Field-study centres and boating clubs want to watch lakes, harbours and shallow bays from the bank. They need an uncrewed solar boat that carries a panoramic camera under water, sends the live picture to a phone and follows a set route. Two people bring it in an ordinary estate car and launch it by wading. It meets driftwood, and now and then the ground. It works in fresh and salt water, so it must stand corrosion and stay afloat if the hull is holed.

Members repair it with hand keys and a drill. Whatever hangs below the hull must come off without opening the electronics. It must be possible to stop the drive, and to make the whole boat dead, from outside. The club's own action camera also rides on deck, on its adhesive foot (37 × 48 mm).

This is a middle-priced product. Cost matters, but a lost boat costs more than a sound fitting. Processes and suppliers are open.

| Subject | Target or limit |
|---|---|
| Volume | 50 a year |
| Length × width over everything | at most 1,700 × 850 mm |
| Mass without instruments | at most 16 kg |
| Added instruments | 2 kg |
| Water needed to float, loaded | at most 250 mm |
| Supply | 100 W of solar cells, 12.8 V battery |
| Running without sun | 3 h at 40 W mean |
| Drive | 60 N ahead in bursts; cruise at 1 m/s; turn on the spot |
| Under-water view | horizon and all below it; at most 30° of the horizon hidden |
| Knock on anything below the hull | 150 N from ahead |
| Pull on any one carrying point | 135 N |
| Electronics | IP67; charging in full sun in water up to 25 °C |

**Design reasoning**

**A deck for the sun, a keel for the camera**

The 100 W panel sets the plan. A semi-flexible one of 36 cells measures 1,200 × 538 mm and needs a flat bed. Two slim floats would suit the speed. At 1.5 m × 150 mm each they would sink about 8.7 / (0.225 × 0.8) = 48 mm, which is still shallow enough. But the panel would then bridge a gap, on crossbeams with their own joints, and the electronics would need a separate box. I choose a board hull 1,508 mm long, 718 wide and 95 thick. Its deck carries the panel and its inside holds a dry well.

I count 15.4 kg, and 17.4 kg with instruments. Over a mean waterplane of about 0.62 m² that gives 17.4 / 0.62 = 28 mm of draught. The fittings below reach 170 mm under the bottom, so the boat floats in 198 mm.

A camera dome set straight into the bottom would be simplest. With the lens only 20 mm below the hull, though, the bottom would fill the view astern from atan(20/895) = 1.3° above the horizon, and any pitching would hide the horizon. I hang the lens 120 mm down, which raises that to 7.6°. A 60 mm dome on a 30 mm skirt lets the lens look past its clamp screws.

The dome must not be the first thing to touch. A fin stands 135 mm ahead of the lens, edge-on to it. The fin and the two thrusters reach 20 mm lower than the dome. At lens height the fin is 9.5 mm thick and hides 4° of the horizon. Each thruster hides about 9°.

**Thrust without a rudder or a shaft seal**

One propeller with a rudder cannot turn a boat on the spot. Two reversible propellers 360 mm apart can, with up to 30 × 0.36 = 10.8 N m, less what reverse loses. They turn in opposite hands.

Each is 76 mm across, of 50 mm pitch, in a nozzle with 1.5 mm of tip clearance. I estimate 30 N at 4,000 rpm for 0.2 N m, which is 0.2 × 419 = 84 W. The motor gives 0.25 N m at peak but only 0.12 rated, so steady thrust is nearer 30 × 0.12 / 0.2 = 18 N a side.

A dry motor needs a shaft seal, and sand wears seals. I take a flooded brushless motor with a potted stator and canned rotor, and drive the propeller straight from the rotor. The 5 mm stainless shaft runs in two acetal sleeves that the water lubricates. Ahead, the rotor's hub presses on the aft sleeve's flange at 30 / 75 mm² = 0.4 MPa, rubbing at about 1.7 m/s. That is hard work for acetal, so the sleeves are wearing parts. Their life has to be measured at full thrust, and another bearing plastic chosen if it is short. The 1 mm gaps at the hub stop coarse weed but not fine fishing line.

A knock of 150 N at the bottom of a nozzle puts 150 × 0.166 = 24.9 N m into the hull. The strut's long flange turns that into about 96 N on each of two M5 screws. The tight spot is lower down, where the nozzle's pad is only 29 mm long. There the moment is 14.7 N m, and the two front M3 inserts see about 300 N each in printed nylon. A torn nozzle is cheaper than a torn hull, but at 150 N neither may tear. The inserts need a pull test before release, and the pad a longer screw pattern if they fail.

**A board that floats when holed**

Hand-laid glass would make a good hull, but each one costs hours of laying and finishing. At 50 a year I form deck, bottom and well liner from ASA sheet over plugs. Forming asks for draft and rounded corners, and the deck and bottom meet in a bonded lap.

Skins of 1.3 mm need support, so a routed foam core lies under the panel. Its typical bay is 105 × 62 mm between 5 mm ribs. Poured foam fills rails, bow and transom. A holed bay takes in water only up to the waterline, about 0.13 litre.

Sealed air would be a fault of its own. Warmed by 35 K it would gain 101 × 35/300 = 12 kPa and lift the skins. Notches in the rib tops, some 60 mm above the waterline, join the bays and lead to a membrane vent.

Screws cannot hold in foam. The panel and the heavy fittings below are screwed into blind stainless inserts in 12 mm laminate pads. Struts, camera pod and fin share one pattern of four M5 on 48 × 90 mm.

The carrying points are four U-bolts of 8 mm stainless rod, nutted above and below the deck. A sideways pull of 135 N on one acts 30.4 mm above the deck nut. That is 135/2 × 30.4 / 26.5 = 77 MPa at the thread root, against about 205 for annealed 316. A 6 mm rod, with its thinner nut, would reach 135/2 × 31.4 / 10.7 = 198 MPa. It would hold on paper, with almost nothing in hand.

**Heat under a black panel**

The electronics make about 16 W in a sealed well below a panel that may reach 82 °C. A fan would need openings. Instead the battery, charger, controllers and computer sit on an aluminium tray, and six aluminium posts carry its heat to flanges in the water. Under the lid, 10 mm of film-faced foam cuts the panel's share to about 7 W. At an estimated 0.6 K/W the tray runs (16 + 7) × 0.6 = 14 K above the water: 39 °C in water of 25 °C, and the battery a little more. Charging stops at 45 °C. Ashore the posts cool little, so the computer shuts down at 60 °C.

Computer, charger, speed controllers, modem, cameras and the 12.8 V, 10 Ah lithium iron phosphate battery are bought. The GPS receiver and radio antenna slide forward in a tube until they lie clear of the panel's front edge.

Five bulkhead sockets under the hull take two motors, the pod and the two solar leads. The solar leads pass over the rails, which spares holes in the deck but lets them catch weed. In the transom, a main switch cuts battery and panel, and a stop switch cuts only the drive.

**Building and mending it**

Small runs decide the rest. Struts, nozzles, propellers and fin are sintered nylon, hollow ones with openings for the powder. Shafts, inserts and posts are turned. Tray, lid and battery strap are laser-cut, and the mounting plates are routed from sheet.

Pads and core go onto the bottom skin first. Through-hulls and posts then dowel skin, core and liner together while the adhesive is wet. Tubes follow, then the poured foam, then the deck. Thrusters and pod are built on the bench and screwed on from below. The tray, battery, lid and panel come last. To change a thruster, undo four screws and one plug. To reach the battery, lift the panel and undo sixteen lid screws, which is slow.

**Against the brief**

- Volume: the processes suit 50 a year; cost is not worked out.
- Size: met, 1,508 × about 765 mm over the solar leads.
- Mass: a first count of the parts comes to about 15.4 kg. In that, the aluminium lid costs 0.174 m² × 4 mm × 1.5 = 1.0 kg more than one of polycarbonate, and the 8 mm hoops with their nuts 0.2 kg more than 6 mm ones. That is under the limit, but the count leaves out cables and adhesive. They and the instrument mount must share the 0.6 kg left, which is doubtful; to be weighed. Cables and glue lines have to be summed first, and if they take too much, the lid must become thinner, ribbed sheet.
- Instruments and depth: met for buoyancy, with 2 kg aboard in 198 mm of water. Missed for want of an instrument mount. Its place has to be worked out for trim, and clear of the cells' light, the GPS receiver and the lens, and so have the pads that hold it.
- Supply: met, 100 W and 12.8 V.
- Three hours without sun: 128 Wh against 120 Wh. Not shown: ageing, cold and the shutdown at 11.8 V must all come out of those 8 Wh. The usable energy has to be measured, and a larger battery fitted if it falls short.
- Thrust and 1 m/s: to be tested. 60 N is for bursts only.
- Turning on the spot: met by the layout.
- View: met on the horizon, with about 22° hidden. Missed in part below it: the fin blocks a narrow strip down to about 23° under the horizon, and the nozzles one down to about 5°. A fin that shields the dome must reach below it, so I ask the buyer: are these strips acceptable?
- Live picture and set route: not shown. Computer, Wi-Fi, 3G modem, GPS and compass are aboard; radio reach and steering software are to be tested. Where 3G is switched off, the modem must be a 4G one.
- Knock: to be tested, above all at the M3 inserts, the dome and the cable plugs.
- Carrying point: 135 N to be tested on the hoops. The empty boat weighs 15.4 × 9.81 = 151 N, so it should be lifted by two hoops.
- IP67: to be tested. One metre of water is 10 kPa, which would bow a 4 mm polycarbonate lid several millimetres even with its edges held. Only 2.2 mm lies free above the battery strap. The lid is therefore of 4 mm aluminium. Resting along its screw lines, 288 and 562 mm apart, it bows 0.11 × 0.01 × 288⁴ / (70,000 × 4³) = 1.7 mm, which leaves 0.5 mm for the give of the rim. The gasket lies inside those lines, so the water presses it tighter.
- Charging in 25 °C water: to be tested.
- Holed hull: met. The poured foam alone displaces 20.3 litres against 17.4 kg, so the loaded boat floats even with bays and well flooded.
- Corrosion: to be tested in salt water, with 316, plastics and aluminium exposed, the last still to be anodised, above all where the lid meets its stainless screws and inserts.
- Outside switches, and removal from below without opening the well: met for thrusters, pod and fin, not for the bulkhead sockets. Will the buyer accept opening the well to change one?
- Repair with hand keys and a drill: met for the screwed parts except the hoops, given a cross-head bit for the small screws. Pressing in new sleeves, patching a skin and changing a hoop, whose lower nuts are sealed under the deck, have to be tried.
- Deck camera: met, with its foot on the bare foredeck. On the panel, 200 mm further aft, the foot would overhang the front edge by 9 mm and cover about 18 × 24 mm of each of two front cells, and its shadow would cost more. Where it stands, the camera shades the cells only when the sun ahead is lower than about atan(97/190) = 27°.

Ashore the boat stands on fin and nozzles, a narrow tripod that tips at roughly atan(96/215) = 24°. Work on deck needs trestles, so each boat needs a padded folding pair.

The model below doesn't have the instrument mount, the trestles or the anodising yet. That holds up its release, as do the tests above and the buyer's two answers.

design.py (build123d, millimetres) builds the pieces and their assembly, and ends with product, the parts list, where each made piece names the folder of its shop programs. Its other words: bodies: what moves as one, the first standing still; joins: how the copies of a body hold; joints: a tree, each at 0 in the pose drawn; holds_by: the pair that keeps a setting, or hand, or load; stops: copies that meet at the end of a range; cables: drawn only; order: each copy with the way it comes from, and how far; show: about six seconds of the product at work; yearly: how many are made in a year; spec: the ratings, loads, sizes and flows of such a product; drives: what moves each axis; tools: tool points with their payload; balances: it walks, flies, swims or balances. Part 1 of 3:

FILE: design.py
"""Solar surface camera boat: a board hull under a 100 W panel, with two thrusters and a panoramic camera pod below.

z is up, the bow points to -y, port is +x.
"""

import functools
import math

from build123d import *


# ---------------------------------------------------------------- hull
DECK_Z, SEAM_Z = 265, 242
BOTTOM_Z = 170
BOW_Y, STERN_Y, HALF_BEAM = -872, 636, 360
BOW_ARCS = ((100, 26), (440, 55), (795, 87))  # radius, and heading at the arc's end
SIDE_R, QUARTER_R = 3550, 45
RAIL_R, RAIL_DRAFT = 12, 2
BELLY = ((0, 0, 0), (24, 1.5, 1), (67, 52, 1), (SEAM_Z - BOTTOM_Z, 96, 16))  # depth, tuck, transom rake
SKIN = 1.3
LAP, LAP_INSET = 12, 2.3  # the bottom skin rises inside the deck's skirt and is bonded to it with polyurethane
CORE_TOP, CORE_BOTTOM = DECK_Z - SKIN, BOTTOM_Z + SKIN

# A routed core lies under the panel: its ribs carry the deck, and the skins close its bays.
# Poured foam fills rails, foredeck and transom
CORE_HALF, CORE_FRONT, CORE_STEP, CORE_SCALLOP = 270, -557, 18, 36
CORE_PLAN, CORE_SOLE = (6, 50, 16), (6, 96, 16)  # inset, tuck and rake of its outline above and below the step
BAY_PITCH, BAY_GRID, WELL_BAYS, BAY_R, RIB = (110, 67), (5, 18), (3, 9), 10, 5
BAY_FLOOR, CORE_PLAY, CORE_HOLE = 6, 0.5, 14
HALF_BAY_ROWS = (-4, -3, -2, 1, 3)  # under the well, outboard of a fitting
# Notches in the ribs' tops, far above the waterline, lead the bays' air to the room round the well, and so to a membrane vent
AIRWAY_W, AIRWAY_DEPTH = 12.7, 6  # 1/2 inch cutter
AIRWAY_OUTER_X, AIRWAY_RUN = 185, (-500, 598)
BAY_VENT_D, BAY_VENT_HOLE = 10, 5
FOAM_GRAMS = 650  # 20.3 litres at 32 kg/m3 stay in the hull; 850 g are mixed, and the crown is planed off
FOAM_PLAY = 2.5  # round the deck's hard points

# Dry equipment well under the panel, with a lid in a drained recess; "out" is measured from the well's rim
WELL, WELL_Y, WELL_R, WELL_DRAFT, LINER = (256, 530), 15, 12, 4, 1.6
WELL_FLOOR_Z, WELL_FLOOR_R, WELL_LIP_R, WELL_FLANGE = 197, 6, 4.5, 28
WELL_TOP, GLUE_GAP = 253, 1.2  # the deck's ledge lies on the liner's flange, and its inner edge turns down into the liner
LEDGE_Z, RECESS_OUT, RECESS_R = WELL_TOP + SKIN, 26, (1.5, 6)
GASKET_OUT, GASKET_W, GASKET_T, LID_GAP = 5.5, 5, 4, 2.7  # closed-cell foam; the lid stops on the noses of its inserts
LID_OUT, LID_T, LID_BOLT_OUT, LID_PITCH = 23, 4, 16, 100
LID_Z = LEDGE_Z + LID_GAP
LID_INSERT_D, LID_INSERT_FLANGE, LID_INSERT_DRILL_DEPTH = 8, (11, 1.5), 8
LID_STRIP = (16, LID_PITCH + 18, 5)  # each backing strip carries two inserts
LID_INSERT_HOLE, LEDGE_HOLE = 8.5, 10.5  # in the liner and in the deck; the ledge's adhesive fills both
UNDER_FLANGE = WELL_TOP - LINER - 0.2  # a bond line takes up the liner's uneven back
LID_INSERT_NOSE = LID_Z - UNDER_FLANGE
SCUPPER_D, SCUPPER_WALL = 8.73, 1  # 11/32 inch tube
INSULATION_OUT, INSULATION_T = -6, 10
BREATHER_Y, BREATHER_D, BREATHER_T, BREATHER_HOLE = -200, 19, 0.5, 6
PANEL_PAD, PANEL_PAD_X = (20, 500, DECK_Z - LID_Z - LID_T), 70

# Hard points and what passes through the hull
HARD_T, PUCK_D = 12, 22
STRUT_PAD, STRUT_WINDOW, STRUT_BOLTS = (70, 112), (26, 80), (48, 90)
HOOP_PAD = (36, 96)
INSERT_D, INSERT_NOSE, INSERT_FLANGE_D, INSERT_FLANGE_T, INSERT_DRILL_DEPTH = 9, 1, 13, 3, 13.5
INSERT_PLAY, INSERT_SKIN_HOLE = 0.1, 9.5
KNURL_PRESS, KNURL_L = 0.08, 8  # every insert is pressed into its laminate on a straight knurl, wet with epoxy
# Through-hulls and posts go into the open hull on polyurethane while its adhesive is wet: they dowel skin, core and liner together.
# One jig plate drills skin and liner to 0.1, and the play takes 0.4 between them
FITTING_HOLE, POST_HOLE, FITTING_PLAY, LEAD_IN = 28.5, 20.5, 0.4, 1
FITTING_D, POST_D = FITTING_HOLE - FITTING_PLAY, POST_HOLE - FITTING_PLAY
THROUGH_HULL_D, THROUGH_HULL_T, THROUGH_HULL_L = 42, 2.5, 30
SOLAR_SOCKET, CAMERA_SOCKET_Y, MOTOR_SOCKET = (85, -205), -170, (55, 250)
SOCKET_THREAD, SOCKET_PITCH, SOCKET_THREAD_L, SOCKET_HEX = 20, 1.5, 10, (24, 4)
COUPLING, COUPLING_PITCH, COUPLING_L = 12, 1, 10  # M12 connector, IEC 61076-2
ELBOW_D, ELBOW_DROP, ELBOW_ARM = 16, 17.5, 36
SOCKET_Z = BOTTOM_Z - THROUGH_HULL_T
ELBOW_Z = SOCKET_Z - SOCKET_HEX[1] - ELBOW_DROP
POST_FLANGE, POST_DRILL_DEPTH = (48, 3), 12

# Antennas, and the stop and main switches in the transom
CONDUIT_D, CONDUIT_WALL, CONDUIT_HOLE = 25, 1.5, 25.4  # 1 inch cutter
ANTENNA_CORE_HOLE, SWITCH_CORE_HOLE = 28, 32
ANTENNA_X, ANTENNA_Z, ANTENNA_RUN = 102, 229, (-732, -232)
CONDUIT_BORE = CONDUIT_D - 2 * CONDUIT_WALL
CAP_L, CAP_FLANGE_T, CAP_PLAY = 6, 2, 0.3
SLED_L, SLED_PLAY, SLED_BED, SLED_T, SLED_HEAD_L, SLED_SCREW_Y = 490, 0.8, -4, 3, 16, -10
SLED_KEY, KEY_SLOT, SLED_TAB = (3.5, 3), (4, 5), (12, 10)  # width and length; the tab's length and height
GPS_Y, GPS = -468, (18, 36, 10)
AERIAL_Y, AERIAL = -405, (10, 70, 6)
ANTENNA_LEADS, LEAD_NOTCH = ((-7.5, 4), (-2.5, 3), (2.5, 3)), 4.6  # across, cable
LEAD_Z = SLED_BED + LEAD_NOTCH / 2
SWITCH_XS, SWITCH_Z = (28, -28), 219  # the main switch to port, the stop switch to starboard
SWITCH_THREAD, SWITCH_PITCH, SWITCH_THREAD_L = 22, 1, 12  # M22 x 1 panel switch
SWITCH_FLANGE, SWITCH_HEX, SWITCH_BUTTON, SWITCH_BODY = (29, 2.5), (22, 5), (16, 1.5), (20, 32)
SWITCH_SEAL, SWITCH_GROOVE = (23, 1.5), (2, 1.15)  # bore and cord; width and depth: 23% squeeze, 77% fill
GUARD_Y, GUARD_FLANGE = 633.6, (44, 2)  # the flange lies within the rail's outline, on a polyurethane bed that takes up the transom's rake
GUARD_HOLE, GUARD_MOUTH, GUARD_NECK, GUARD_GLUE = 36.5, 32, 30, 0.2  # the mouth takes a 22 mm socket
GUARD_CUP = (GUARD_HOLE - FITTING_PLAY, 15)
GUARD_SEAT, GUARD_L = 11, 36  # the button lies 4 mm under the flange's face
GUARD_SOCKET = GUARD_SEAT + SWITCH_THREAD_L
SWITCH_RUN = (GUARD_Y - GUARD_SOCKET - 340, GUARD_Y - GUARD_SOCKET)
POTTING_L = 20
STOP_LEADS = ((0, 0, 4),)  # across, up, cable
MAIN_LEADS = ((-4, 4, 3.6), (4, 4, 3.6), (-4, -4, 3), (4, -4, 3))  # from the battery, to the board, to the charger, from the panel

# Deck hoops: U-bolts that clamp the deck between two nuts on each leg
HOOP_X, HOOP_YS = 290, (-186, 196)
HOOP_ROD, HOOP_SPAN, HOOP_RISE, HOOP_BEND_R = 8, 60, 36, 24
HOOP_LEG, HOOP_THREAD_L, HOOP_HOLE = 26, 33, 8.4
TIE_W, TIE_T, TIE_TAIL, TIE_RISE, TIE_TURNS = 3.6, 1, 14, 10, (10, -17)  # a tie holds each panel lead to its aft hoop

# ---------------------------------------------------------------- solar panel and what lies on deck
PANEL, PANEL_Y = (538, 1200, 3), 14
PANEL_TOP = DECK_Z + PANEL[2]
CELL, CELL_PITCH, CELL_CORNER, CELL_T, CELL_GRID = 125, 127, 9, 0.6, (4, 9)
RIBBON, RIBBON_PITCH = (2, 1141, 0.2), 62
EYELETS = ((259, -573), (262, 68), (257, 603))
EYELET_D, EYELET_BORE, EYELET_RIM_D, EYELET_RIM_T = 9, 7, 12, 0.6  # 1 mm round each screw lets panel and deck grow apart in the sun
JUNCTION, JUNCTION_Y = (134, 26, 14), 592
PLUG_D, PLUG_FLATS, PLUG_L = 18, 17, 48  # MC4 solar connector
PLUGS = (((304, 8), 85), ((-308, 58), 81))  # middle and heading of each pair
SOLAR_CABLE = 5
DECK_CAM_Y, DECK_CAM_RISE = -778, 27  # on the bare foredeck, where it seldom shades the cells
DECK_CAM_TILT = (-83, 91.3)
KNUCKLE_D, PRONG_T, PRONG_PITCH = 15, 3, 6.1  # action camera hinge
CASE, CASE_Z, CASE_WALL, DOOR_T = (74, 38, 54), 41, 3, 7
LENS_AT, SHUTTER_X = (15, 47), -18

# ---------------------------------------------------------------- thrusters (own frame: z aft, y up)
THRUSTER_X, THRUSTER_Y, THRUSTER_Z = 180, 335, 50
HUB_R, HUB_BORE_R = 20, 17.5
BASE_L, BASE_WEB = 13, (-8, -5)
TUBE_D, STATOR_BORE, STATOR_PLAY, TUBE_END = 14, 12, 0.3, 19
BUSH_D, BUSH_L, BUSH_FLANGE_D, BUSH_FLANGE_T, BUSH_PRESS = 8, 7, 11.5, 1.5, 0.08
SHAFT_D, SHAFT_PLAY, SHAFT_PRESS, SHAFT_HEAD = 5, 0.14, 0.03, (7, 1.5)  # pressing the sleeves in takes 0.05 of the play
SHAFT_FRONT, SHAFT_GROOVE = -23, (4, 3.15)
END_PLAY = 0.3
COLLAR_D, COLLAR_L = 12, 6
STATOR_D, STATOR_Z, STATOR_L, STATOR_ARMS = 28, 4, 14, 9
ROTOR_D, ROTOR_RING, ROTOR_PLATE, MAGNETS, AIR_GAP = 35, 1.2, (22, 27), 12, 0.5
ROTOR_BOSS_Z = TUBE_END + BUSH_FLANGE_T
COLLAR_Z = -BASE_L - BUSH_FLANGE_T - END_PLAY - COLLAR_L / 2
PROP_D, PROP_PITCH, BLADES, PROP_HUB, PROP_BOLT_R = 76, 50, 3, (1, 30), 11  # about 0.2 N m and 30 N at 4000 rpm
BLADE = ((14, 24, 4), (22, 27, 3.2), (30, 27, 2.6), (39, 19, 2))  # radius, chord, thickness
BLADE_Z = 16
NOZZLE_R, THROAT_R, NOZZLE_FRONT, NOZZLE_BACK = 50, 39.5, -10, 42
ARM_TIP, ARM_SEAT_R, ARM_SCREW_Z, ARM_HEAD_R = (8, 9), 44.5, -1.5, 47.2
VANE_TIP, VANE_SEAT_R, VANE_SCREW_Z, VANE_HEAD_R = (7, 8), 42, 35, 44.5
TIP_DEPTH, TIP_PLAY = 9, 0.15
TAIL_FRONT, TAIL_TIP, NOSE_L, NOSE_SCREW_X, NOSE_SCREW_SEAT = 31, 60, 32, 13.5, -19
MOTOR_CABLE_Y, MOTOR_CABLE_HOLE = 11.5, 7.5
PAD_TOP, PAD_Z, PAD_BOLTS = 52, 14, 19  # four M3 on a 19 mm square
PLATE, PLATE_T, PLATE_BOLTS, PLATE_CABLE_Y = (36, 152), 10, 130, -53
STRUT_H = BOTTOM_Z - THRUSTER_Z - PAD_TOP - PLATE_T
STRUT_ROWS = ((0, *PLATE), (13, 27, 148), (28, 24, 146), (42, 26, 148), (STRUT_H - 4, 32, 154))  # height, thickness, chord
STRUT_WALL, STRUT_FLANGE, STRUT_FLANGE_T = 2.2, (78, 168), 4
STRUT_SLOT, STRUT_SLOT_AT = (9.5, 19), (-54, 28.5)  # the motor's lead leaves by it

# ---------------------------------------------------------------- camera pod and its skid (own frame: under the dome's flange)
DOME_R, DOME_WALL, DOME_FLANGE_D, DOME_FLANGE_T = 30, 3, 76, 3
DOME_SKIRT = 30  # the lens, at the dome's centre, sees 27.5 degrees above the horizon past the clamp ring
DOME_CLEAR = 20  # above the foot of the skid and the nozzles
POD_Y, POD_Z = -275, DOME_CLEAR + DOME_R + DOME_SKIRT
SKID_Y = -410  # on the centreline, edge-on to the lens: it hides 4 degrees of the horizon
SKID_TIP, SKID_ROOT, SKID_SHOE = (8, 40), (13, 84), 14  # thickness and chord
POD_D, POD_TOP_D, POD_SHOULDER, POD_TOP, POD_BORE, POD_CEILING = 92, 72, 15, 41, 52, 29
SEAL_BORE, SEAL_CORD, SEAL_GROOVE, SEAL_STRETCH = 62, 2.5, (3.3, 1.9), 0.6  # the ring grips the groove's inner wall
CLAMP_T, CLAMP_BORE, CLAMP_BOLT_R, CLAMP_BOLTS = 8, 63, 42, 6
STEM_BOLT_R, STEM_FOIL, STEM_FLANGE, STEM_FLANGE_T = 30, (32, 68), (68, 112), 7
STEM_H = BOTTOM_Z - POD_Z - POD_TOP
STEM_CABLE_Z, STEM_CABLE_HOLE, DRAIN_D = 37.7, 7, 4
GLAND_SEAL_D, GLAND_SEAL_T, GLAND_SEAT = 15.5, 1, 0.8  # free and squeezed thickness
CARRIER_T, CARRIER_BOLT_X, LENS_L, CAMERA_BOARD, CAMERA_BOLTS = 2, 11, 18, (32, 1.6), 28
CAMERA_Z = LENS_L - DOME_SKIRT
DESICCANT, DESICCANT_Y = (18, 6, 9), 20

# ---------------------------------------------------------------- equipment (own frame: on the well's floor, under the tray's middle)
TRAY_Y, TRAY, TRAY_T, TRAY_Z = 40, (216, 356), 1.52, 4
TRAY_TOP = TRAY_Z + TRAY_T
TRAY_POSTS = ((50, -156), (92, 12), (92, 165))
STANDOFF_L, PCB_T = 6, 1.6
BOARD_Z = TRAY_Z + STANDOFF_L
PI_AT, PI, PI_BOLTS = (-76, -117.5), (56, 85), (49, 58)  # Raspberry Pi: M2.5 on 58 x 49
PI_USB_X, PI_USB_Y, PI_USB_Z = (-19, -1), 54.5, (PCB_T + 4, PCB_T + 12.8)
PI_PORTS = ((0, 0), (1, 1), (0, 1))  # stack and storey of the sockets for modem, camera and GPS
PI_HEADER_X, PI_HEADER_H, PI_SERIAL_Y = -24.5, 8.5, -19  # pins 1 to 10 hold 5 V, ground and the serial line
CHARGER_AT, CHARGER, CHARGER_BOLTS = (44, -107), (80, 62, 22), 90
ESC_X, ESC_Y, ESC, ESC_BOLTS = 85, 122, (26, 40, 10), 50
BATTERY_Y, BATTERY = 36, (150, 106, 38)
CRADLE_T, CRADLE_H, CRADLE_PLAY = 2, 12, 0.5
STRAP_W, STRAP_T, STRAP_R, STRAP_X, STRAP_BOLT_X, STRAP_END_X = 24, 2.28, 2.5, 79, 91, 99
STRAP_H, STRAP_PAD_T = BATTERY[2], 3  # its feet stand on the cradle's ears
POWER_Y, POWER, POWER_CORNER, POWER_BOLTS, POWER_HOLE = 139, (140, 72), 3, (130, 62), 3.2
POWER_PLUGS = {"battery": (51, -22), "charger": (30, -9), "port power": (-22, -28), "starboard power": (-51.5, -28),
               "port signal": (61, 12), "starboard signal": (-62, 2), "switch": (45, 29), "computer": (-62, 17)}
XT60_PITCH, XT30_PITCH = 7.2, 5

# ---------------------------------------------------------------- holes and standard parts
CLEAR = {2.2: 2.4, 2.5: 2.7, 2.9: 3.2, 3: 3.4, 4: 4.5, 5: 5.5}
PILOT = {2.2: 1.8, 2.9: 2.3}
CLINCH_HOLE = {2.5: 4.2, 3: 4.2, 4: 5.4}
HEAT_INSERT_L = {3: 5, 4: 6}
BUTTON_HEAD = {3: (5.7, 1.65, 2), 4: (7.6, 2.2, 2.5), 5: (9.5, 2.75, 3)}  # across, high, key
PAN_HEAD = {2.2: (4.2, 1.8), 2.5: (5, 2.1), 2.9: (5.5, 2.4)}
WASHER = {4: (4.3, 9, 0.8), 5: (5.3, 10, 1), 8: (8.4, 16, 1.6)}
NUT, THIN_NUT, LOCK_NUT = {5: (8, 4.7)}, {8: (13, 4)}, {8: (13, 6.6)}  # across, high
SINK_D = 6.8

ON_BASE = (Align.CENTER, Align.CENTER, Align.MIN)
HANGING = (Align.CENTER, Align.CENTER, Align.MAX)


def grid(x_pitch, y_pitch, x=0, y=0):
    """The four corners of a hole pattern."""
    return [(x + sx * x_pitch / 2, y + sy * y_pitch / 2) for sx in (-1, 1) for sy in (-1, 1)]


def ring(radius, count, start=0):
    return [(radius * math.cos(a), radius * math.sin(a)) for a in (math.radians(start + 360 * k / count) for k in range(count))]


def both_sides(points):
    return [(side * x, y) for x, y in points for side in (1, -1)]


PANEL_BOLTS = both_sides(EYELETS)
HOOPS = both_sides([(HOOP_X, y) for y in HOOP_YS])
HOOP_FEET = [(x, y + side * HOOP_SPAN / 2) for x, y in HOOPS for side in (-1, 1)]
STRUTS = [(THRUSTER_X, THRUSTER_Y), (-THRUSTER_X, THRUSTER_Y), (0, POD_Y), (0, SKID_Y)]
STRUT_HOLES = [spot for x, y in STRUTS for spot in grid(*STRUT_BOLTS, x, y)]
THROUGH_HULLS = both_sides([SOLAR_SOCKET, MOTOR_SOCKET]) + [(0, CAMERA_SOCKET_Y)]
SADDLES = both_sides([(190, SOLAR_SOCKET[1])])
LID_X, LID_Y = (size / 2 + LID_BOLT_OUT for size in WELL)
SIDE_STRIPS, END_STRIPS = both_sides([(LID_X, WELL_Y + 2 * k * LID_PITCH) for k in (0, -1, 1)]), [(0, WELL_Y + end * LID_Y) for end in (-1, 1)]
LID_BOLTS = [(x, y + k * LID_PITCH / 2) for x, y in SIDE_STRIPS for k in (-1, 1)] + [(x + k * LID_PITCH / 2, y) for x, y in END_STRIPS for k in (-1, 1)]
SCUPPERS = SIDE_STRIPS[:2]
BAY_VENT = END_STRIPS[1]  # on the ledge's high end afloat, under the lid's rim and outside its gasket
AIRWAYS = [[(x, y) for y in AIRWAY_RUN] for x in (-AIRWAY_OUTER_X, -BAY_PITCH[0], 0, BAY_PITCH[0], AIRWAY_OUTER_X)] + [both_sides([(AIRWAY_OUTER_X, WELL_Y)])]
TRAY_HOLES = both_sides(TRAY_POSTS)
POSTS = [(x, y + TRAY_Y) for x, y in TRAY_HOLES]
FLOOR_HOLES = ((THROUGH_HULLS, FITTING_HOLE), (POSTS, POST_HOLE))
PI_HOLES = grid(*PI_BOLTS, *PI_AT)
POWER_HOLES = grid(*POWER_BOLTS, 0, POWER_Y)
CHARGER_HOLES = [(CHARGER_AT[0] + side * CHARGER_BOLTS / 2, CHARGER_AT[1]) for side in (-1, 1)]
ESC_HOLES = grid(2 * ESC_X, ESC_BOLTS, 0, ESC_Y)
STRAP_HOLES = both_sides([(STRAP_BOLT_X, BATTERY_Y)])


def profile(*points):
    """A half section (radius, z), to be revolved about Z."""
    with BuildSketch(Plane.XZ) as section:
        with BuildLine():
            Polyline(*points, close=True)
        make_face()
    return section.sketch


def bore(places, d, z0, z1):
    """Round holes along Z in the part being built."""
    with Locations(*[(x, y, (z0 + z1) / 2) for x, y in places]):
        Cylinder(d / 2, abs(z1 - z0), mode=Mode.SUBTRACT)


def posts(places, d, z0, z1):
    """Round bosses along Z on the part being built."""
    with Locations(*[(x, y, (z0 + z1) / 2) for x, y in places]):
        Cylinder(d / 2, abs(z1 - z0))


def drill_point(d, angle=118):
    return d / 2 / math.tan(math.radians(angle / 2))


# ================================================================ hull
def outline_arcs():
    """The port half of the plan as tangent arcs from the nose to the transom: centre, radius, first and last heading."""
    arcs, x, y, first = [], 0, BOW_Y, 0
    for r, end in (*BOW_ARCS, (SIDE_R, None), (QUARTER_R, 180)):
        cx, cy = x - r * math.sin(first), y + r * math.cos(first)
        last = math.radians(end) if end else math.acos((cy + QUARTER_R - STERN_Y) / (r - QUARTER_R))
        arcs.append((cx, cy, r, first, last))
        x, y, first = cx + r * math.sin(last), cy - r * math.cos(last), last
    return arcs


def waterline(z, inset=0, tuck=0, rake=0):
    """The hull's plan at height z: shrunk toward the transom by tuck, moved forward by rake, and offset inward by inset."""
    k = 1 - tuck / HALF_BEAM
    with BuildSketch(Plane.XY.offset(z)) as plan:
        with BuildLine():
            for n, (cx, cy, r, first, last) in enumerate(outline_arcs()):
                radius, x, y = k * r - inset, k * cx, STERN_Y - rake + k * (cy - STERN_Y)
                port = [(x + radius * math.sin(a), y - radius * math.cos(a)) for a in (first, (first + last) / 2, last)]
                starboard = [(-px, py) for px, py in port]
                if n == 0:
                    ThreePointArc(starboard[2], port[0], port[2])
                else:
                    ThreePointArc(*port)
                    ThreePointArc(*starboard[::-1])
            Line(port[2], starboard[2])
        make_face()
    return plan.sketch


@functools.cache
def belly(wall=0, above=LAP):
    """The hull below the seam, less a wall, with the band that rises inside the deck's skirt."""
    curve, count = Bezier(*BELLY), 10
    sections = [waterline(SEAM_Z, LAP_INSET + wall)]
    for n in range(1, count + 1):
        (depth, tuck, rake), way = curve @ (n / count), curve % (n / count)
        side, stern = math.atan2(way.Y, way.X), math.atan2(way.Z, way.X)
        rise = 1 if n == count else math.sin(side)
        transom = (1 - rise * math.sin(stern)) / math.cos(stern) - math.cos(side)
        sections.append(waterline(SEAM_Z - depth + wall * rise, LAP_INSET + wall * math.cos(side), tuck, rake + wall * transom))
    with BuildPart() as body:
        loft(sections)
        extrude(sections[0], amount=above, dir=(0, 0, 1), taper=-RAIL_DRAFT)
    return body.part


@functools.cache
def topside(wall=0, below=0):
    """The hull above the seam, less a wall; below carries it on past the seam."""
    flare = below * math.tan(math.radians(RAIL_DRAFT))
    with BuildPart() as body:
        extrude(waterline(SEAM_Z - below, wall - flare), amount=DECK_Z - SEAM_Z - wall + below, dir=(0, 0, 1), taper=RAIL_DRAFT)
        fillet(body.edges().group_by(Axis.Z)[-1], RAIL_R - wall)
    return body.part


def well_plan(z, out=0):
    with BuildSketch(Plane.XY.offset(z)) as plan:
        with Locations((0, WELL_Y)):
            RectangleRounded(WELL[0] + 2 * out, WELL[1] + 2 * out, WELL_R + out)
    return plan.sketch


def drafted(out, low, top):
    """The two sections of a wall of the well that narrows from top to low."""
    return [well_plan(z, out - (top - z) * math.tan(math.radians(WELL_DRAFT))) for z in (low, top)]


def step_at(part, z):
    return part.faces().filter_by(Plane.XY).filter_by_position(Axis.Z, z - 0.1, z + 0.1)[0]


@functools.cache
def well(wall=0):
    """The room in the liner, grown by a wall, hanging from a slab on its flange."""
    top = WELL_TOP - wall
    with BuildPart() as body:
        loft(drafted(wall, WELL_FLOOR_Z - wall, top), ruled=True)
        fillet(body.edges().group_by(Axis.Z)[0], WELL_FLOOR_R + wall)
        extrude(well_plan(top, WELL_FLANGE + 10), amount=10, dir=(0, 0, 1))
        fillet(step_at(body.part, top).inner_wires()[0].edges(), WELL_LIP_R - wall)
    return body.part


def tub():
    """The liner with all that it holds."""
    with BuildPart() as body:
        add(well(LINER))
        extrude(well_plan(WELL_TOP, WELL_FLANGE), amount=WELL_TOP - BOTTOM_Z, dir=(0, 0, -1), mode=Mode.INTERSECT)
    return body.part


@functools.cache
def hatch(wall=0):
    """The deck's recess for the lid and the opening in its ledge, grown by a wall, hanging from a slab on the deck."""
    ledge, top = LEDGE_Z - wall, DECK_Z - wall
    with BuildPart() as body:
        loft(drafted(wall - SKIN - GLUE_GAP, SEAM_Z - 10, ledge), ruled=True)
        loft(drafted(RECESS_OUT + wall, ledge, top), ruled=True)
        extrude(well_plan(top, RECESS_OUT + 10), amount=10, dir=(0, 0, 1))
        fillet(step_at(body.part, ledge).inner_wires()[0].edges(), WELL_LIP_R + SKIN - wall)
        fillet(step_at(body.part, ledge).outer_wire().edges(), RECESS_R[0] + wall)
        fillet(step_at(body.part, top).inner_wires()[0].edges(), RECESS_R[1] - wall)
    return body.part


def under_deck(below=0):
    """The room under the deck skin."""
    with BuildPart() as body:
        add(topside(SKIN, below))
        add(hatch(SKIN), mode=Mode.SUBTRACT)
    return body.part


def bore_along(x, z, d, y0, y1):
    """A round hole along Y in the part being built."""
    with Locations((x, (y0 + y1) / 2, z)):
        Cylinder(d / 2, abs(y1 - y0), rotation=(90, 0, 0), mode=Mode.SUBTRACT)


def make_deck_skin():
    with BuildPart() as skin:
        add(topside())
        add(under_deck(), mode=Mode.SUBTRACT)
        add(hatch(), mode=Mode.SUBTRACT)
        bore(PANEL_BOLTS, INSERT_SKIN_HOLE, CORE_TOP - 1, DECK_Z)
        bore(HOOP_FEET, HOOP_HOLE, CORE_TOP - 1, DECK_Z)
        bore(LID_BOLTS + SCUPPERS, LEDGE_HOLE, WELL_TOP, LEDGE_Z)
        bore([BAY_VENT], BAY_VENT_HOLE, WELL_TOP, LEDGE_Z)
    return skin.part


def make_bottom_skin():
    with BuildPart() as skin:
        add(belly())
        add(belly(SKIN), mode=Mode.SUBTRACT)
        for places, d in ((STRUT_HOLES, INSERT_SKIN_HOLE), (SCUPPERS, INSERT_D), *FLOOR_HOLES):
            bore(places, d, BOTTOM_Z - 1, CORE_BOTTOM + 1)
        for x in SWITCH_XS:
            bore_along(x, SWITCH_Z, GUARD_HOLE, GUARD_Y - 10, STERN_Y)
    return skin.part


def make_well_liner():
    with BuildPart() as liner:
        add(tub())
        add(well(), mode=Mode.SUBTRACT)
        for places, d in FLOOR_HOLES:
            bore(places, d, WELL_FLOOR_Z - LINER, WELL_FLOOR_Z)
        bore(LID_BOLTS, LID_INSERT_HOLE, WELL_TOP - LINER, WELL_TOP)
        bore([*SCUPPERS, BAY_VENT], INSERT_D, WELL_TOP - LINER, WELL_TOP)
        bore_along(ANTENNA_X, ANTENNA_Z, CONDUIT_HOLE, *ANTENNA_RUN)
        for x in SWITCH_XS:
            bore_along(x, SWITCH_Z, CONDUIT_HOLE, *SWITCH_RUN)
    return liner.part


def pads(places, width, length, radius):
    """Rounded rectangles at several places; a radius of half the width gives slots or circles."""
    with BuildSketch() as plan:
        with Locations(*places):
            if width == length == 2 * radius:
                Circle(radius)
            elif width == 2 * radius:
                SlotOverall(length, width, rotation=90)
            else:
                RectangleRounded(width, length, radius)
    return plan.sketch


def core_plan(outline, inset=0):
    """A waterline, cut off along the panel's edges and scalloped round its middle hard points."""
    with BuildSketch() as plan:
        add(waterline(0, outline[0] + inset, *outline[1:]))
        with Locations((0, CORE_FRONT + inset)):
            Rectangle(2 * (CORE_HALF - inset), STERN_Y - CORE_FRONT, align=(Align.CENTER, Align.MIN), mode=Mode.INTERSECT)
        with Locations(*both_sides(EYELETS[1:2])):
            Circle(CORE_SCALLOP / 2 + inset, mode=Mode.SUBTRACT)
    return plan.sketch


def bays(outline):
    """The rooms between the ribs, within an outline's wall."""
    with BuildSketch() as plan:
        with Locations((0, WELL_Y + BAY_PITCH[1] / 2)), GridLocations(*BAY_PITCH, *BAY_GRID):
            Rectangle(*(pitch - RIB - 2 * BAY_R for pitch in BAY_PITCH))
        add(core_plan(outline, RIB + BAY_R), mode=Mode.INTERSECT)
        offset(amount=BAY_R)
    return plan.sketch


def top_pockets():
    """What is routed into the core from above: name, plan and floor."""
    well_bay = pads([(0, WELL_Y)], *(count * pitch - RIB for count, pitch in zip(WELL_BAYS, BAY_PITCH)), BAY_R)
    lands = pads(STRUTS, *STRUT_PAD, PUCK_D / 2) + pads(THROUGH_HULLS + POSTS + SCUPPERS, FITTING_D, FITTING_D, FITTING_D / 2)
    halves = pads(both_sides([(1.25 * BAY_PITCH[0], WELL_Y + row * BAY_PITCH[1]) for row in HALF_BAY_ROWS]), BAY_PITCH[0] / 2 - RIB, BAY_PITCH[1] - RIB, BAY_R)
    return (("well", well_bay, WELL_FLOOR_Z - LINER),
            ("bays", Sketch([bay for bay in bays(CORE_PLAN).faces() if bay.distance_to(well_bay) > RIB / 2]), WELL_FLOOR_Z - LINER),
            ("deep bays", Sketch([bay for bay in bays(CORE_SOLE).faces() + halves.faces() if bay.distance_to(lands) > RIB]), CORE_BOTTOM + BAY_FLOOR))


# The three tubes pass the ribs in drilled holes, and are sealed into the core's outer wall before the pour: x, z, diameter, from and to
CORE_BACK, WELL_BAY_END = STERN_Y - CORE_PLAN[0] - CORE_PLAN[2], WELL_BAYS[1] * BAY_PITCH[1] / 2 - RIB
TUBE_WAYS = ((ANTENNA_X, ANTENNA_Z, ANTENNA_CORE_HOLE, CORE_FRONT, WELL_Y - WELL_BAY_END),
             *[(x, SWITCH_Z, SWITCH_CORE_HOLE, CORE_BACK, WELL_Y + WELL_BAY_END) for x in SWITCH_XS])
CORE_BORES = ((STRUT_HOLES, CORE_HOLE, CORE_BOTTOM + HARD_T + INSERT_FLANGE_T + CORE_PLAY), (SCUPPERS, PUCK_D + FITTING_PLAY, CORE_BOTTOM + HARD_T),
              *[(places, d, WELL_FLOOR_Z) for places, d in ((SCUPPERS, CORE_HOLE), *FLOOR_HOLES)])  # from below: places, diameter and end


def strut_seats():
    return pads(STRUTS, *(size + 2 * CORE_PLAY for size in STRUT_PAD), PUCK_D / 2 + CORE_PLAY)


def core_blank():
    with BuildPart() as blank:
        extrude(Pos(Z=CORE_BOTTOM) * core_plan(CORE_SOLE), amount=CORE_STEP, dir=(0, 0, 1))
        extrude(Pos(Z=CORE_TOP) * core_plan(CORE_PLAN), amount=CORE_TOP - CORE_BOTTOM - CORE_STEP, dir=(0, 0, -1))
    return blank.part


def make_ribbed_core():
    with BuildPart() as core:
        add(core_blank())
        for _, plan, floor in top_pockets():
            extrude(Pos(Z=floor) * plan, amount=CORE_TOP - floor, dir=(0, 0, 1), mode=Mode.SUBTRACT)
        with BuildSketch(Plane.XY.offset(CORE_TOP)):
            for start, end in AIRWAYS:
                SlotCenterPoint((Vector(start) + Vector(end)) / 2, end, AIRWAY_W)
        extrude(amount=-AIRWAY_DEPTH, mode=Mode.SUBTRACT)
        for way in TUBE_WAYS:
            bore_along(*way)
        extrude(Pos(Z=CORE_BOTTOM) * strut_seats(), amount=HARD_T, dir=(0, 0, 1), mode=Mode.SUBTRACT)
        for places, d, end in CORE_BORES:
            bore(places, d, CORE_BOTTOM, end)
    return core.part


def make_foam_fill():
    """Poured round the core into the open hull, which lies in its mould: a first lift along the bilge, then rails, transom and bow, each rising freely past the rim.
    The crown is planed flush with the core and rounded to the rail's template, voids are refilled, and the pockets are cut by template before the deck goes on"""
    with BuildPart() as foam:
        add(topside(SKIN))
        split(bisect_by=Plane.XY.offset(SEAM_Z + LAP))
        add(belly(SKIN))
        add(core_blank(), mode=Mode.SUBTRACT)
        width, length = (size + 2 * FOAM_PLAY for size in HOOP_PAD)
        extrude(Pos(Z=DECK_Z) * pads(HOOPS, width, length, width / 2), amount=-SKIN - HARD_T, mode=Mode.SUBTRACT)
        bore(PANEL_BOLTS, PUCK_D + 2 * FOAM_PLAY, CORE_TOP - HARD_T, DECK_Z)
        for places, d in ((PANEL_BOLTS, CORE_HOLE), (HOOP_FEET, WASHER[8][1] + 2)):
            bore(places, d, DECK_Z - HOOP_LEG - CORE_PLAY, DECK_Z)
        bore_along(ANTENNA_X, ANTENNA_Z, CONDUIT_D, ANTENNA_RUN[0] - CAP_FLANGE_T, ANTENNA_RUN[1])
        for x in SWITCH_XS:
            bore_along(x, SWITCH_Z, GUARD_CUP[0], GUARD_Y - GUARD_CUP[1], GUARD_Y)
            bore_along(x, SWITCH_Z, GUARD_NECK, GUARD_Y - GUARD_L, GUARD_Y)
    return foam.part


def make_round_hard_point():
    with BuildPart() as puck:
        Cylinder(PUCK_D / 2, HARD_T, align=ON_BASE)
        bore([(0, 0)], INSERT_D, 0, HARD_T)
    return puck.part


def make_strut_hard_point():
    with BuildPart() as pad:
        with BuildSketch():
            RectangleRounded(*STRUT_PAD, PUCK_D / 2)
            RectangleRounded(*STRUT_WINDOW, 10, mode=Mode.SUBTRACT)
        extrude(amount=HARD_T)
        bore(grid(*STRUT_BOLTS), INSERT_D, 0, HARD_T)
    return pad.part


def make_hoop_hard_point():
    with BuildPart() as pad:
        extrude(pads([(0, 0)], *HOOP_PAD, HOOP_PAD[0] / 2), amount=HARD_T)
        bore([(0, -HOOP_SPAN / 2), (0, HOOP_SPAN / 2)], HOOP_HOLE, 0, HARD_T)
    return pad.part


def make_lid_strip():
    """Backs two of the lid's inserts under the liner's flange; amidships its middle hole takes a scupper, and astern it passes the bays' air."""
    with BuildPart() as strip:
        extrude(pads([(0, 0)], *LID_STRIP[:2], LID_STRIP[0] / 2), amount=LID_STRIP[2])
        bore([(0, -LID_PITCH / 2), (0, LID_PITCH / 2)], LID_INSERT_D, 0, LID_STRIP[2])
        bore([(0, 0)], INSERT_D, 0, LID_STRIP[2])
    return strip.part


def make_hull_insert():
    """A blind M5 bush: its flange lies behind the hard point, its knurled band in it, and its nose in the skin's hole."""
    r, knurl, flange, back = (INSERT_D - INSERT_PLAY) / 2, (INSERT_D + KNURL_PRESS) / 2, INSERT_FLANGE_D / 2, HARD_T + INSERT_FLANGE_T
    floor, band = INSERT_DRILL_DEPTH - INSERT_NOSE, HARD_T - KNURL_L
    with BuildPart() as insert:
        revolve(profile((2.5, -INSERT_NOSE), (r - 0.4, -INSERT_NOSE), (r, 0.4 - INSERT_NOSE), (r, band - 0.5), (knurl, band), (knurl, HARD_T), (flange, HARD_T), (flange, back), (0, back),
                        (0, floor + drill_point(4.2)), (2.1, floor), (2.1, floor - 2), (2.5, floor - 2)))
    return insert.part


def tube(d, wall, length):
    with BuildPart() as pipe:
        Cylinder(d / 2, length, align=ON_BASE)
        bore([(0, 0)], d - 2 * wall, 0, length)
    return pipe.part


def make_scupper():
    """Drains the lid's recess; its ends are bonded into a hard point and a backing strip."""
    return tube(SCUPPER_D, SCUPPER_WALL, LEDGE_Z - BOTTOM_Z)


def make_through_hull():
    """Carries a bulkhead socket under the hull, and its leads up into the well."""
    r, thread, flange = FITTING_D / 2, SOCKET_THREAD / 2, THROUGH_HULL_D / 2
    with BuildPart() as fitting:
        revolve(profile((thread, -THROUGH_HULL_T), (flange, -THROUGH_HULL_T), (flange, 0), (r, 0), (r, THROUGH_HULL_L - LEAD_IN), (r - LEAD_IN, THROUGH_HULL_L), (thread - SOCKET_PITCH / 2, THROUGH_HULL_L),
                        (thread - SOCKET_PITCH / 2, SOCKET_THREAD_L), (thread, SOCKET_THREAD_L)))
    return fitting.part


def make_hull_socket():
    """Its origin is the hexagon's face, which holds an O-ring; potted leads leave its back."""
    across, high = SOCKET_HEX
    with BuildPart() as socket:
        extrude(hexagon(0, across), amount=-high)
        posts([(0, 0)], SOCKET_THREAD, 0, SOCKET_THREAD_L)
        posts([(0, 0)], COUPLING, -high - COUPLING_L, -high)
    return socket.part


def make_hull_plug():
    """Its origin is where the lead's axis crosses the coupling's; the lead leaves along +x."""
    mouth, seat = ELBOW_DROP - 1.5, ELBOW_DROP - COUPLING_L
    with BuildPart() as plug:
        revolve(profile((0, -6.5), (5, -6.5), (7, -4.5), (7, seat), (ELBOW_D / 2, seat), (ELBOW_D / 2, mouth), (COUPLING / 2, mouth), (COUPLING / 2, seat), (0, seat)))
        with Locations(Rot(Y=90)):
            Cone(6, 5, ELBOW_ARM, align=ON_BASE)
    return plug.part


def make_cooling_post():
    """Carries the tray and leads its heat to a flange in the sea; the hole is blind."""
    r, flange, top = POST_D / 2, POST_FLANGE[0] / 2, WELL_FLOOR_Z + TRAY_Z - BOTTOM_Z
    floor = top - POST_DRILL_DEPTH
    with BuildPart() as post:
        revolve(profile((0, -POST_FLANGE[1]), (flange, -POST_FLANGE[1]), (flange, 0), (r, 0), (r, top - LEAD_IN), (r - LEAD_IN, top), (2, top), (2, floor + 2), (1.65, floor + 2), (1.65, floor), (0, floor - drill_point(3.3))))
    return post.part


def make_lid_insert():
    """A blind M4 bush: its flange lies under the backing strip, its knurled band in it, and its nose stands above the ledge as the lid's stop."""
    r, knurl, flange = (LID_INSERT_D - INSERT_PLAY) / 2, (LID_INSERT_D + KNURL_PRESS) / 2, LID_INSERT_FLANGE[0] / 2
    seat, back, floor = -LID_STRIP[2], -LID_STRIP[2] - LID_INSERT_FLANGE[1], LID_INSERT_NOSE - LID_INSERT_DRILL_DEPTH
    with BuildPart() as insert:
        revolve(profile((0, back), (flange, back), (flange, seat), (knurl, seat), (knurl, -0.5), (r, 0), (r, LID_INSERT_NOSE - 0.3), (r - 0.3, LID_INSERT_NOSE), (2, LID_INSERT_NOSE),
                        (2, floor + 1.5), (1.65, floor + 1.5), (1.65, floor), (0, floor - drill_point(3.3))))
    return insert.part


def make_antenna_conduit():
    """A blind tube from the well to the foredeck; z runs forward and y up."""
    with BuildPart() as pipe:
        add(tube(CONDUIT_D, CONDUIT_WALL, ANTENNA_RUN[1] - ANTENNA_RUN[0]))
        with BuildSketch(Plane.XZ):
            SlotOverall(2 * KEY_SLOT[1], KEY_SLOT[0], rotation=90)
            with Locations((0, -SLED_SCREW_Y)):
                Circle(CLEAR[2.9] / 2)
        extrude(amount=-CONDUIT_D, mode=Mode.SUBTRACT)
    return pipe.part


def make_conduit_cap():
    r, flange = (CONDUIT_BORE - CAP_PLAY) / 2, CONDUIT_D / 2
    with BuildPart() as cap:
        revolve(profile((0, -CAP_FLANGE_T), (flange, -CAP_FLANGE_T), (flange, 0), (r, 0), (r, CAP_L - 0.5), (r - 0.5, CAP_L), (0, CAP_L)))
    return cap.part


def make_antenna_sled():
    """Carries receiver and antenna out past the panel's edge, and draws back along a clear lane over the tray. Its origin is the conduit's mouth."""
    r, flange, (last_x, last_d) = (CONDUIT_BORE - SLED_PLAY) / 2, CONDUIT_D / 2, ANTENNA_LEADS[-1]
    with BuildPart() as sled:
        with BuildSketch(Plane.XZ):
            Circle(r)
        extrude(amount=SLED_L)
        chamfer(sled.edges().sort_by(Axis.Y)[0], 0.8)
        with Locations((0, (SLED_T - SLED_L - SLED_HEAD_L) / 2, 0)):
            for z, align in ((SLED_BED, ON_BASE), (SLED_BED - SLED_T, HANGING)):
                with Locations((0, 0, z)):
                    Box(2 * r, SLED_L - SLED_HEAD_L - SLED_T, 2 * r, align=align, mode=Mode.SUBTRACT)
        with BuildSketch(Plane.XZ):  # stop flange
            Circle(flange)
        extrude(amount=-SLED_T)
        with Locations((0, -SLED_KEY[1] / 2, 0)):  # key
            Box(*SLED_KEY, flange - 0.2, align=ON_BASE)
        with BuildSketch(Plane.YZ):  # pull tab
            with Locations((SLED_TAB[0] / 2 + 1, SLED_BED + LEAD_NOTCH + 1 + SLED_TAB[1] / 2)):
                RectangleRounded(SLED_TAB[0] + 2, SLED_TAB[1], 2)
                with Locations((2, 0)):
                    Circle(2.5, mode=Mode.SUBTRACT)
        extrude(amount=SLED_T / 2, both=True)
        with Locations((last_x + last_d / 2 + 0.5 - flange, (SLED_T - SLED_HEAD_L) / 2, LEAD_Z)):  # the leads are laid in from the side
            Box(2 * flange, SLED_HEAD_L + SLED_T, LEAD_NOTCH, mode=Mode.SUBTRACT)
        bore([(0, SLED_SCREW_Y)], PILOT[2.9], LEAD_Z, r)
    return sled.part


def make_breather(d):
    with BuildPart() as patch:
        Cylinder(d / 2, BREATHER_T, align=ON_BASE)
    return patch.part


def make_switch_tube():
    return tube(CONDUIT_D, CONDUIT_WALL, SWITCH_RUN[1] - SWITCH_RUN[0])


def make_switch_guard():
    """A flanged cup, bedded on the transom, in which a switch lies sunk: its floor is the O-ring's seat, and the switch tube is bonded into its neck."""
    cup, neck, flange, mouth = GUARD_CUP[0] / 2, GUARD_NECK / 2, GUARD_FLANGE[0] / 2, GUARD_MOUTH / 2
    thread, back = SWITCH_THREAD / 2, (CONDUIT_D + GUARD_GLUE) / 2
    with BuildPart() as guard:
        revolve(profile((mouth, -GUARD_FLANGE[1]), (flange, -GUARD_FLANGE[1]), (flange, 0), (cup, 0), (cup, GUARD_CUP[1] - LEAD_IN), (cup - LEAD_IN, GUARD_CUP[1]), (neck, GUARD_CUP[1]),
                        (neck, GUARD_L - 0.5), (neck - 0.5, GUARD_L), (back, GUARD_L), (back, GUARD_SOCKET), (thread, GUARD_SOCKET), (thread, GUARD_SEAT), (mouth, GUARD_SEAT)))
    return guard.part


def make_sealed_switch():
    """Its origin is the flange's face, whose groove holds the O-ring; potted leads leave its back."""
    (flange, flange_t), (across, high), (width, depth) = SWITCH_FLANGE, SWITCH_HEX, SWITCH_GROOVE
    thread, inner, body = SWITCH_THREAD / 2, SWITCH_SEAL[0] / 2, SWITCH_BODY[0] / 2
    with BuildPart() as switch:
        revolve(profile((0, -flange_t), (flange / 2, -flange_t), (flange / 2, 0), (inner + width, 0), (inner + width, -depth), (inner, -depth), (inner, 0),
                        (thread, 0), (thread, SWITCH_THREAD_L), (body, SWITCH_THREAD_L), (body, SWITCH_BODY[1]), (0, SWITCH_BODY[1])))
        extrude(hexagon(-flange_t, across), amount=-high)
        posts([(0, 0)], SWITCH_BUTTON[0], -flange_t - high - SWITCH_BUTTON[1], -flange_t - high)
    return switch.part


def make_potting(leads):
    """Injected against a wad, it shuts a switch tube round its leads at the well's end: a second seal behind the switch's O-ring."""
    with BuildPart() as plug:
        Cylinder(CONDUIT_BORE / 2, POTTING_L, align=HANGING)
        for across, up, d in leads:
            bore([(across, up)], d, -POTTING_L, 0)
    return plug.part


def make_hoop():
    half = HOOP_SPAN / 2
    with BuildPart() as hoop:
        with BuildLine(Plane.YZ) as path:
            FilletPolyline((-half, -HOOP_LEG), (-half, HOOP_RISE), (half, HOOP_RISE), (half, -HOOP_LEG), radius=HOOP_BEND_R)
        with BuildSketch(Plane((0, -half, -HOOP_LEG))):
            Circle(HOOP_ROD / 2)
        sweep(path=path.line)
    return hoop.part


TIE_REACH = (HOOP_ROD + SOLAR_CABLE) / 2 + TIE_T


def make_cable_tie():
    head = TIE_REACH + SOLAR_CABLE / 2 + TIE_T / 2
    with BuildPart() as tie:
        Cylinder(HOOP_ROD / 2 + TIE_T, TIE_W)
        with Locations((TIE_REACH, 0, 0)):
            Cylinder(SOLAR_CABLE / 2 + TIE_T, TIE_W, rotation=(90, 0, 0))
        with Locations((head, 0, 0)):
            Box(4, 6, 5, align=(Align.MIN, Align.CENTER, Align.CENTER))
            Box(4 + TIE_TAIL, TIE_W, TIE_T, align=(Align.MIN, Align.CENTER, Align.CENTER))
        bore([(0, 0)], HOOP_ROD, -TIE_W, TIE_W)
        bore_along(TIE_REACH, 0, SOLAR_CABLE, -TIE_W, TIE_W)
    return tie.part


def make_cable_saddle():
    with BuildPart() as saddle:
        with BuildSketch():
            RectangleRounded(20, 20, 3)
        extrude(amount=-2)
        Box(8, 12, 10, align=HANGING)
        with Locations((0, 0, -5)):
            Cylinder(2.7, 20, rotation=(0, 90, 0), mode=Mode.SUBTRACT)
    return saddle.part


def make_gps_receiver():
    with BuildPart() as puck:
        extrude(pads([(0, 0)], *GPS[:2], 2), amount=GPS[2])
        fillet(puck.edges().group_by(Axis.Z)[-1], 1.5)
    return puck.part


def make_radio_antenna():
    with BuildPart() as patch:
        extrude(pads([(0, 0)], *AERIAL[:2], 1), amount=AERIAL[2])
    return patch.part


# ================================================================ solar panel
def cell_plan():
    with BuildSketch() as plan:
        Rectangle(CELL, CELL)
        chamfer(plan.vertices(), CELL_CORNER)
    return plan.sketch


def make_solar_laminate():
    with BuildPart() as laminate:
        extrude(pads([(0, PANEL_Y)], *PANEL[:2], 5), amount=PANEL[2])
        with BuildSketch(Plane.XY.offset(PANEL[2])):
            with GridLocations(CELL_PITCH, CELL_PITCH, *CELL_GRID):
                add(cell_plan())
        extrude(amount=-CELL_T, mode=Mode.SUBTRACT)
        bore(PANEL_BOLTS, EYELET_D, 0, PANEL[2])
    return laminate.part


def make_solar_cell():
    with BuildPart() as cell:
        extrude(cell_plan(), amount=-CELL_T)
    return cell.part


def make_cell_ribbon():
    with BuildPart() as ribbon:
        Box(*RIBBON, align=ON_BASE)
    return ribbon.part


def make_eyelet():
    top = PANEL[2] + EYELET_RIM_T
    with BuildPart() as eyelet:
        revolve(profile((EYELET_BORE / 2, 0), (EYELET_D / 2, 0), (EYELET_D / 2, PANEL[2]), (EYELET_RIM_D / 2, PANEL[2]), (EYELET_RIM_D / 2 - 0.6, top), (EYELET_BORE / 2, top)))
    return eyelet.part


def make_junction_box():
    with BuildPart() as box:
        extrude(pads([(0, 0)], *JUNCTION[:2], 7), amount=JUNCTION[2], taper=5)
        fillet(box.edges().group_by(Axis.Z)[-1], 3.5)
    return box.part


def solar_connector(waist):
    """One half of an MC4 pair, from the parting face to its fluted gland nut."""
    r = PLUG_D / 2
    with BuildPart() as half:
        revolve(profile((0, 0), (waist, 0), (waist, 16), (r, 17), (r, 21), (6.5, 22), (6.5, 26), (r, 26), (r, PLUG_L - 7), (5, PLUG_L), (0, PLUG_L)))
        bore(ring(r + 0.6, 8, 22.5), 3, 28, PLUG_L)
        Box(2 * PLUG_D, PLUG_FLATS, PLUG_L, align=ON_BASE, mode=Mode.INTERSECT)
    return half.part


def make_solar_plug():
    with BuildPart() as plug:
        add(solar_connector(7))
        with Locations((7, 0, 0), (-7, 0, 0)):
            Box(4, 5, 16, align=ON_BASE)
    return plug.part


def make_solar_socket():
    return solar_connector(8.3)

# ================================================================ deck camera (own frame: on the hinge)
def prong(x, reach, width):
    """A hinge finger across X, from the knuckle to a root of that width at height reach."""
    with BuildPart() as finger:
        with BuildSketch(Plane.YZ.offset(x - PRONG_T / 2)):
            Circle(KNUCKLE_D / 2)
            Polygon((-KNUCKLE_D / 2, 0), (KNUCKLE_D / 2, 0), (width / 2, reach), (-width / 2, reach), align=None)
            Circle(2.6, mode=Mode.SUBTRACT)
        extrude(amount=PRONG_T)
    return finger.part


PRONG_OUT = PRONG_PITCH + PRONG_T / 2


def make_camera_foot():
    with BuildPart() as foot:
        extrude(Pos(Z=-DECK_CAM_RISE) * pads([(0, 7)], 37, 48, 14), amount=5)
        fillet(foot.edges().group_by(Axis.Z)[-1], 2)
        with Locations((13.5, 7, 5 - DECK_CAM_RISE), (-13.5, 7, 5 - DECK_CAM_RISE)):
            Box(4, 24, 4, align=ON_BASE)
    return foot.part


def make_camera_buckle():
    seat = 5 - DECK_CAM_RISE
    with BuildPart() as buckle:
        extrude(Pos(Z=seat) * pads([(0, 6)], 23, 36, 6), amount=5)
        with Locations((0, 0, seat)):
            Box(2 * PRONG_OUT, KNUCKLE_D, 13, align=ON_BASE)
        for x in (-PRONG_PITCH, 0, PRONG_PITCH):
            add(prong(x, seat + 13, KNUCKLE_D))
        with BuildSketch(Plane.YZ.offset(-PRONG_OUT)):
            Circle(6.5)
            RegularPolygon(NUT[5][0] / 2, 6, major_radius=False, mode=Mode.SUBTRACT)
        extrude(amount=-NUT[5][1])
    return buckle.part


def case_plan(y, shrink=0):
    with BuildSketch(Plane.XZ.offset(-y)) as plan:
        with Locations((0, CASE_Z)):
            RectangleRounded(CASE[0] - 2 * shrink, CASE[2] - 2 * shrink, 8 - shrink)
    return plan.sketch


CASE_FRONT, CASE_BACK, CASE_TOP = -CASE[1] / 2, CASE[1] / 2, CASE_Z + CASE[2] / 2


def make_camera_case():
    with BuildPart() as case:
        extrude(case_plan(CASE_FRONT), amount=CASE[1] - DOOR_T, dir=(0, 1, 0))
        fillet(case.edges().group_by(Axis.Y)[0], 2.5)
        extrude(case_plan(CASE_FRONT + CASE_WALL, CASE_WALL), amount=CASE[1], dir=(0, 1, 0), mode=Mode.SUBTRACT)
        for x in (-PRONG_PITCH / 2, PRONG_PITCH / 2):
            add(prong(x, CASE_Z - CASE[2] / 2, KNUCKLE_D))
        with Locations((-CASE[0] / 2, -3, CASE_Z)):
            Cylinder(5, 8 - CASE_WALL, rotation=(0, 90, 0))
    return case.part


def make_case_door():
    with BuildPart() as door:
        extrude(case_plan(CASE_BACK - DOOR_T, -0.5), amount=DOOR_T, dir=(0, 1, 0))
        fillet(door.edges().group_by(Axis.Y)[-1], 2.5)
    return door.part


def make_action_camera():
    with BuildPart() as camera:
        extrude(case_plan(CASE_FRONT + CASE_WALL, CASE_WALL), amount=CASE[1] - DOOR_T - CASE_WALL, dir=(0, 1, 0))
        fillet(camera.edges().group_by(Axis.Y)[0], 3)
        with Locations((SHUTTER_X, CASE_FRONT + CASE_WALL, CASE_Z + 4)):
            Box(17, 1, 20, mode=Mode.SUBTRACT)
    return camera.part


def make_lens_frame():
    with BuildPart() as frame:
        with BuildSketch(Plane.XZ.offset(-CASE_FRONT)):
            with Locations(LENS_AT):
                RectangleRounded(38, 36, 7)
                RectangleRounded(30, 28, 4, mode=Mode.SUBTRACT)
        extrude(amount=6)
    return frame.part


def make_lens_window():
    with BuildPart() as window:
        with BuildSketch(Plane.XZ.offset(-CASE_FRONT)):
            with Locations(LENS_AT):
                RectangleRounded(30, 28, 4)
        extrude(amount=5)
    return window.part


def make_case_latch():
    with BuildPart() as latch:
        extrude(Pos(Z=CASE_TOP + 0.5) * pads([(0, 1)], 56, 32, 5), amount=4)
        fillet(latch.edges().group_by(Axis.Z)[-1], 1.5)
        with Locations((4, -11, CASE_TOP)):
            Box(30, 6, 1, align=ON_BASE)
        bore([(SHUTTER_X, -3)], 16, CASE_TOP, CASE_TOP + 5)
    return latch.part


def make_shutter_button():
    with BuildPart() as button:
        posts([(SHUTTER_X, -3)], 11, CASE_TOP, CASE_TOP + 4)
        fillet(button.edges().sort_by(Axis.Z)[-1], 1)
    return button.part


THUMBSCREW_L = 21


def make_thumbscrew():
    with BuildPart() as screw:
        revolve(profile((0, -THUMBSCREW_L), (2.5, -THUMBSCREW_L), (2.5, 0), (5, 0), (5, 18), (9.5, 23), (9.5, 34), (7.5, 36), (0, 36)))
        bore(ring(12, 4, 45), 10, 18, 36)
    return screw.part


# ================================================================ thruster
def radial(angle, radius, z):
    """A place whose z points outward from the thruster's axis; its y runs aft."""
    return Rot(Z=angle) * Plane((radius, 0, z), x_dir=(0, 1, 0), z_dir=(1, 0, 0)).location


def foil(radius, z, chord, thickness, twist=90):
    """A streamlined section across +X; twist is the chord's angle out of the plane of turning."""
    with BuildSketch(Plane((radius, 0, z), x_dir=(0, 1, 0), z_dir=(1, 0, 0))) as section:
        Ellipse(chord / 2, thickness / 2, rotation=twist)
    return section.sketch


def arm(root, tip, block, seat_r, screw_z):
    """A streamlined arm along +X that ends in a block for one radial screw."""
    end = seat_r - TIP_PLAY
    with BuildPart() as body:
        loft([foil(HUB_BORE_R + 0.5, *root), foil(end - TIP_DEPTH + 1, screw_z, *tip)])
        with Locations((end - TIP_DEPTH / 2, 0, screw_z)):
            Box(TIP_DEPTH, *block)
        chamfer(body.edges().filter_by(Axis.Y).group_by(Axis.X)[-1], 0.5)
        with Locations(radial(0, end, screw_z)):
            Cylinder(PILOT[2.9] / 2, TIP_DEPTH - 1, align=HANGING, mode=Mode.SUBTRACT)
    return body.part


NOSE_SCREWS = both_sides([(NOSE_SCREW_X, 0)])
ARM_ANGLES, VANE_ANGLES = (0, 90, 180, 270), (45, 135, 225, 315)


def make_motor_base():
    tube_r, seat_r = TUBE_D / 2, (STATOR_BORE - STATOR_PLAY) / 2
    with BuildPart() as base:
        revolve(profile((0, -BASE_L), (tube_r, -BASE_L), (tube_r, BASE_WEB[0]), (HUB_BORE_R, BASE_WEB[0]), (HUB_BORE_R, -BASE_L), (HUB_R, -BASE_L),
                        (HUB_R, 0), (HUB_BORE_R, 0), (HUB_BORE_R, BASE_WEB[1]), (tube_r, BASE_WEB[1]), (tube_r, STATOR_Z), (seat_r, STATOR_Z),
                        (seat_r, TUBE_END - 0.4), (seat_r - 0.4, TUBE_END), (0, TUBE_END)))
        with PolarLocations(0, len(ARM_ANGLES)):
            add(arm((-BASE_L / 2, BASE_L - 1, 5.5), (8, 4.5), ARM_TIP, ARM_SEAT_R, ARM_SCREW_Z))
        posts(NOSE_SCREWS, 8.6, -BASE_L, -2)
        bore(NOSE_SCREWS, PILOT[2.9], -BASE_L, -4)
        bore([(0, MOTOR_CABLE_Y), (0, -MOTOR_CABLE_Y)], MOTOR_CABLE_HOLE, *BASE_WEB)
        bore([(0, 0)], BUSH_D, -BASE_L, TUBE_END)
    return base.part
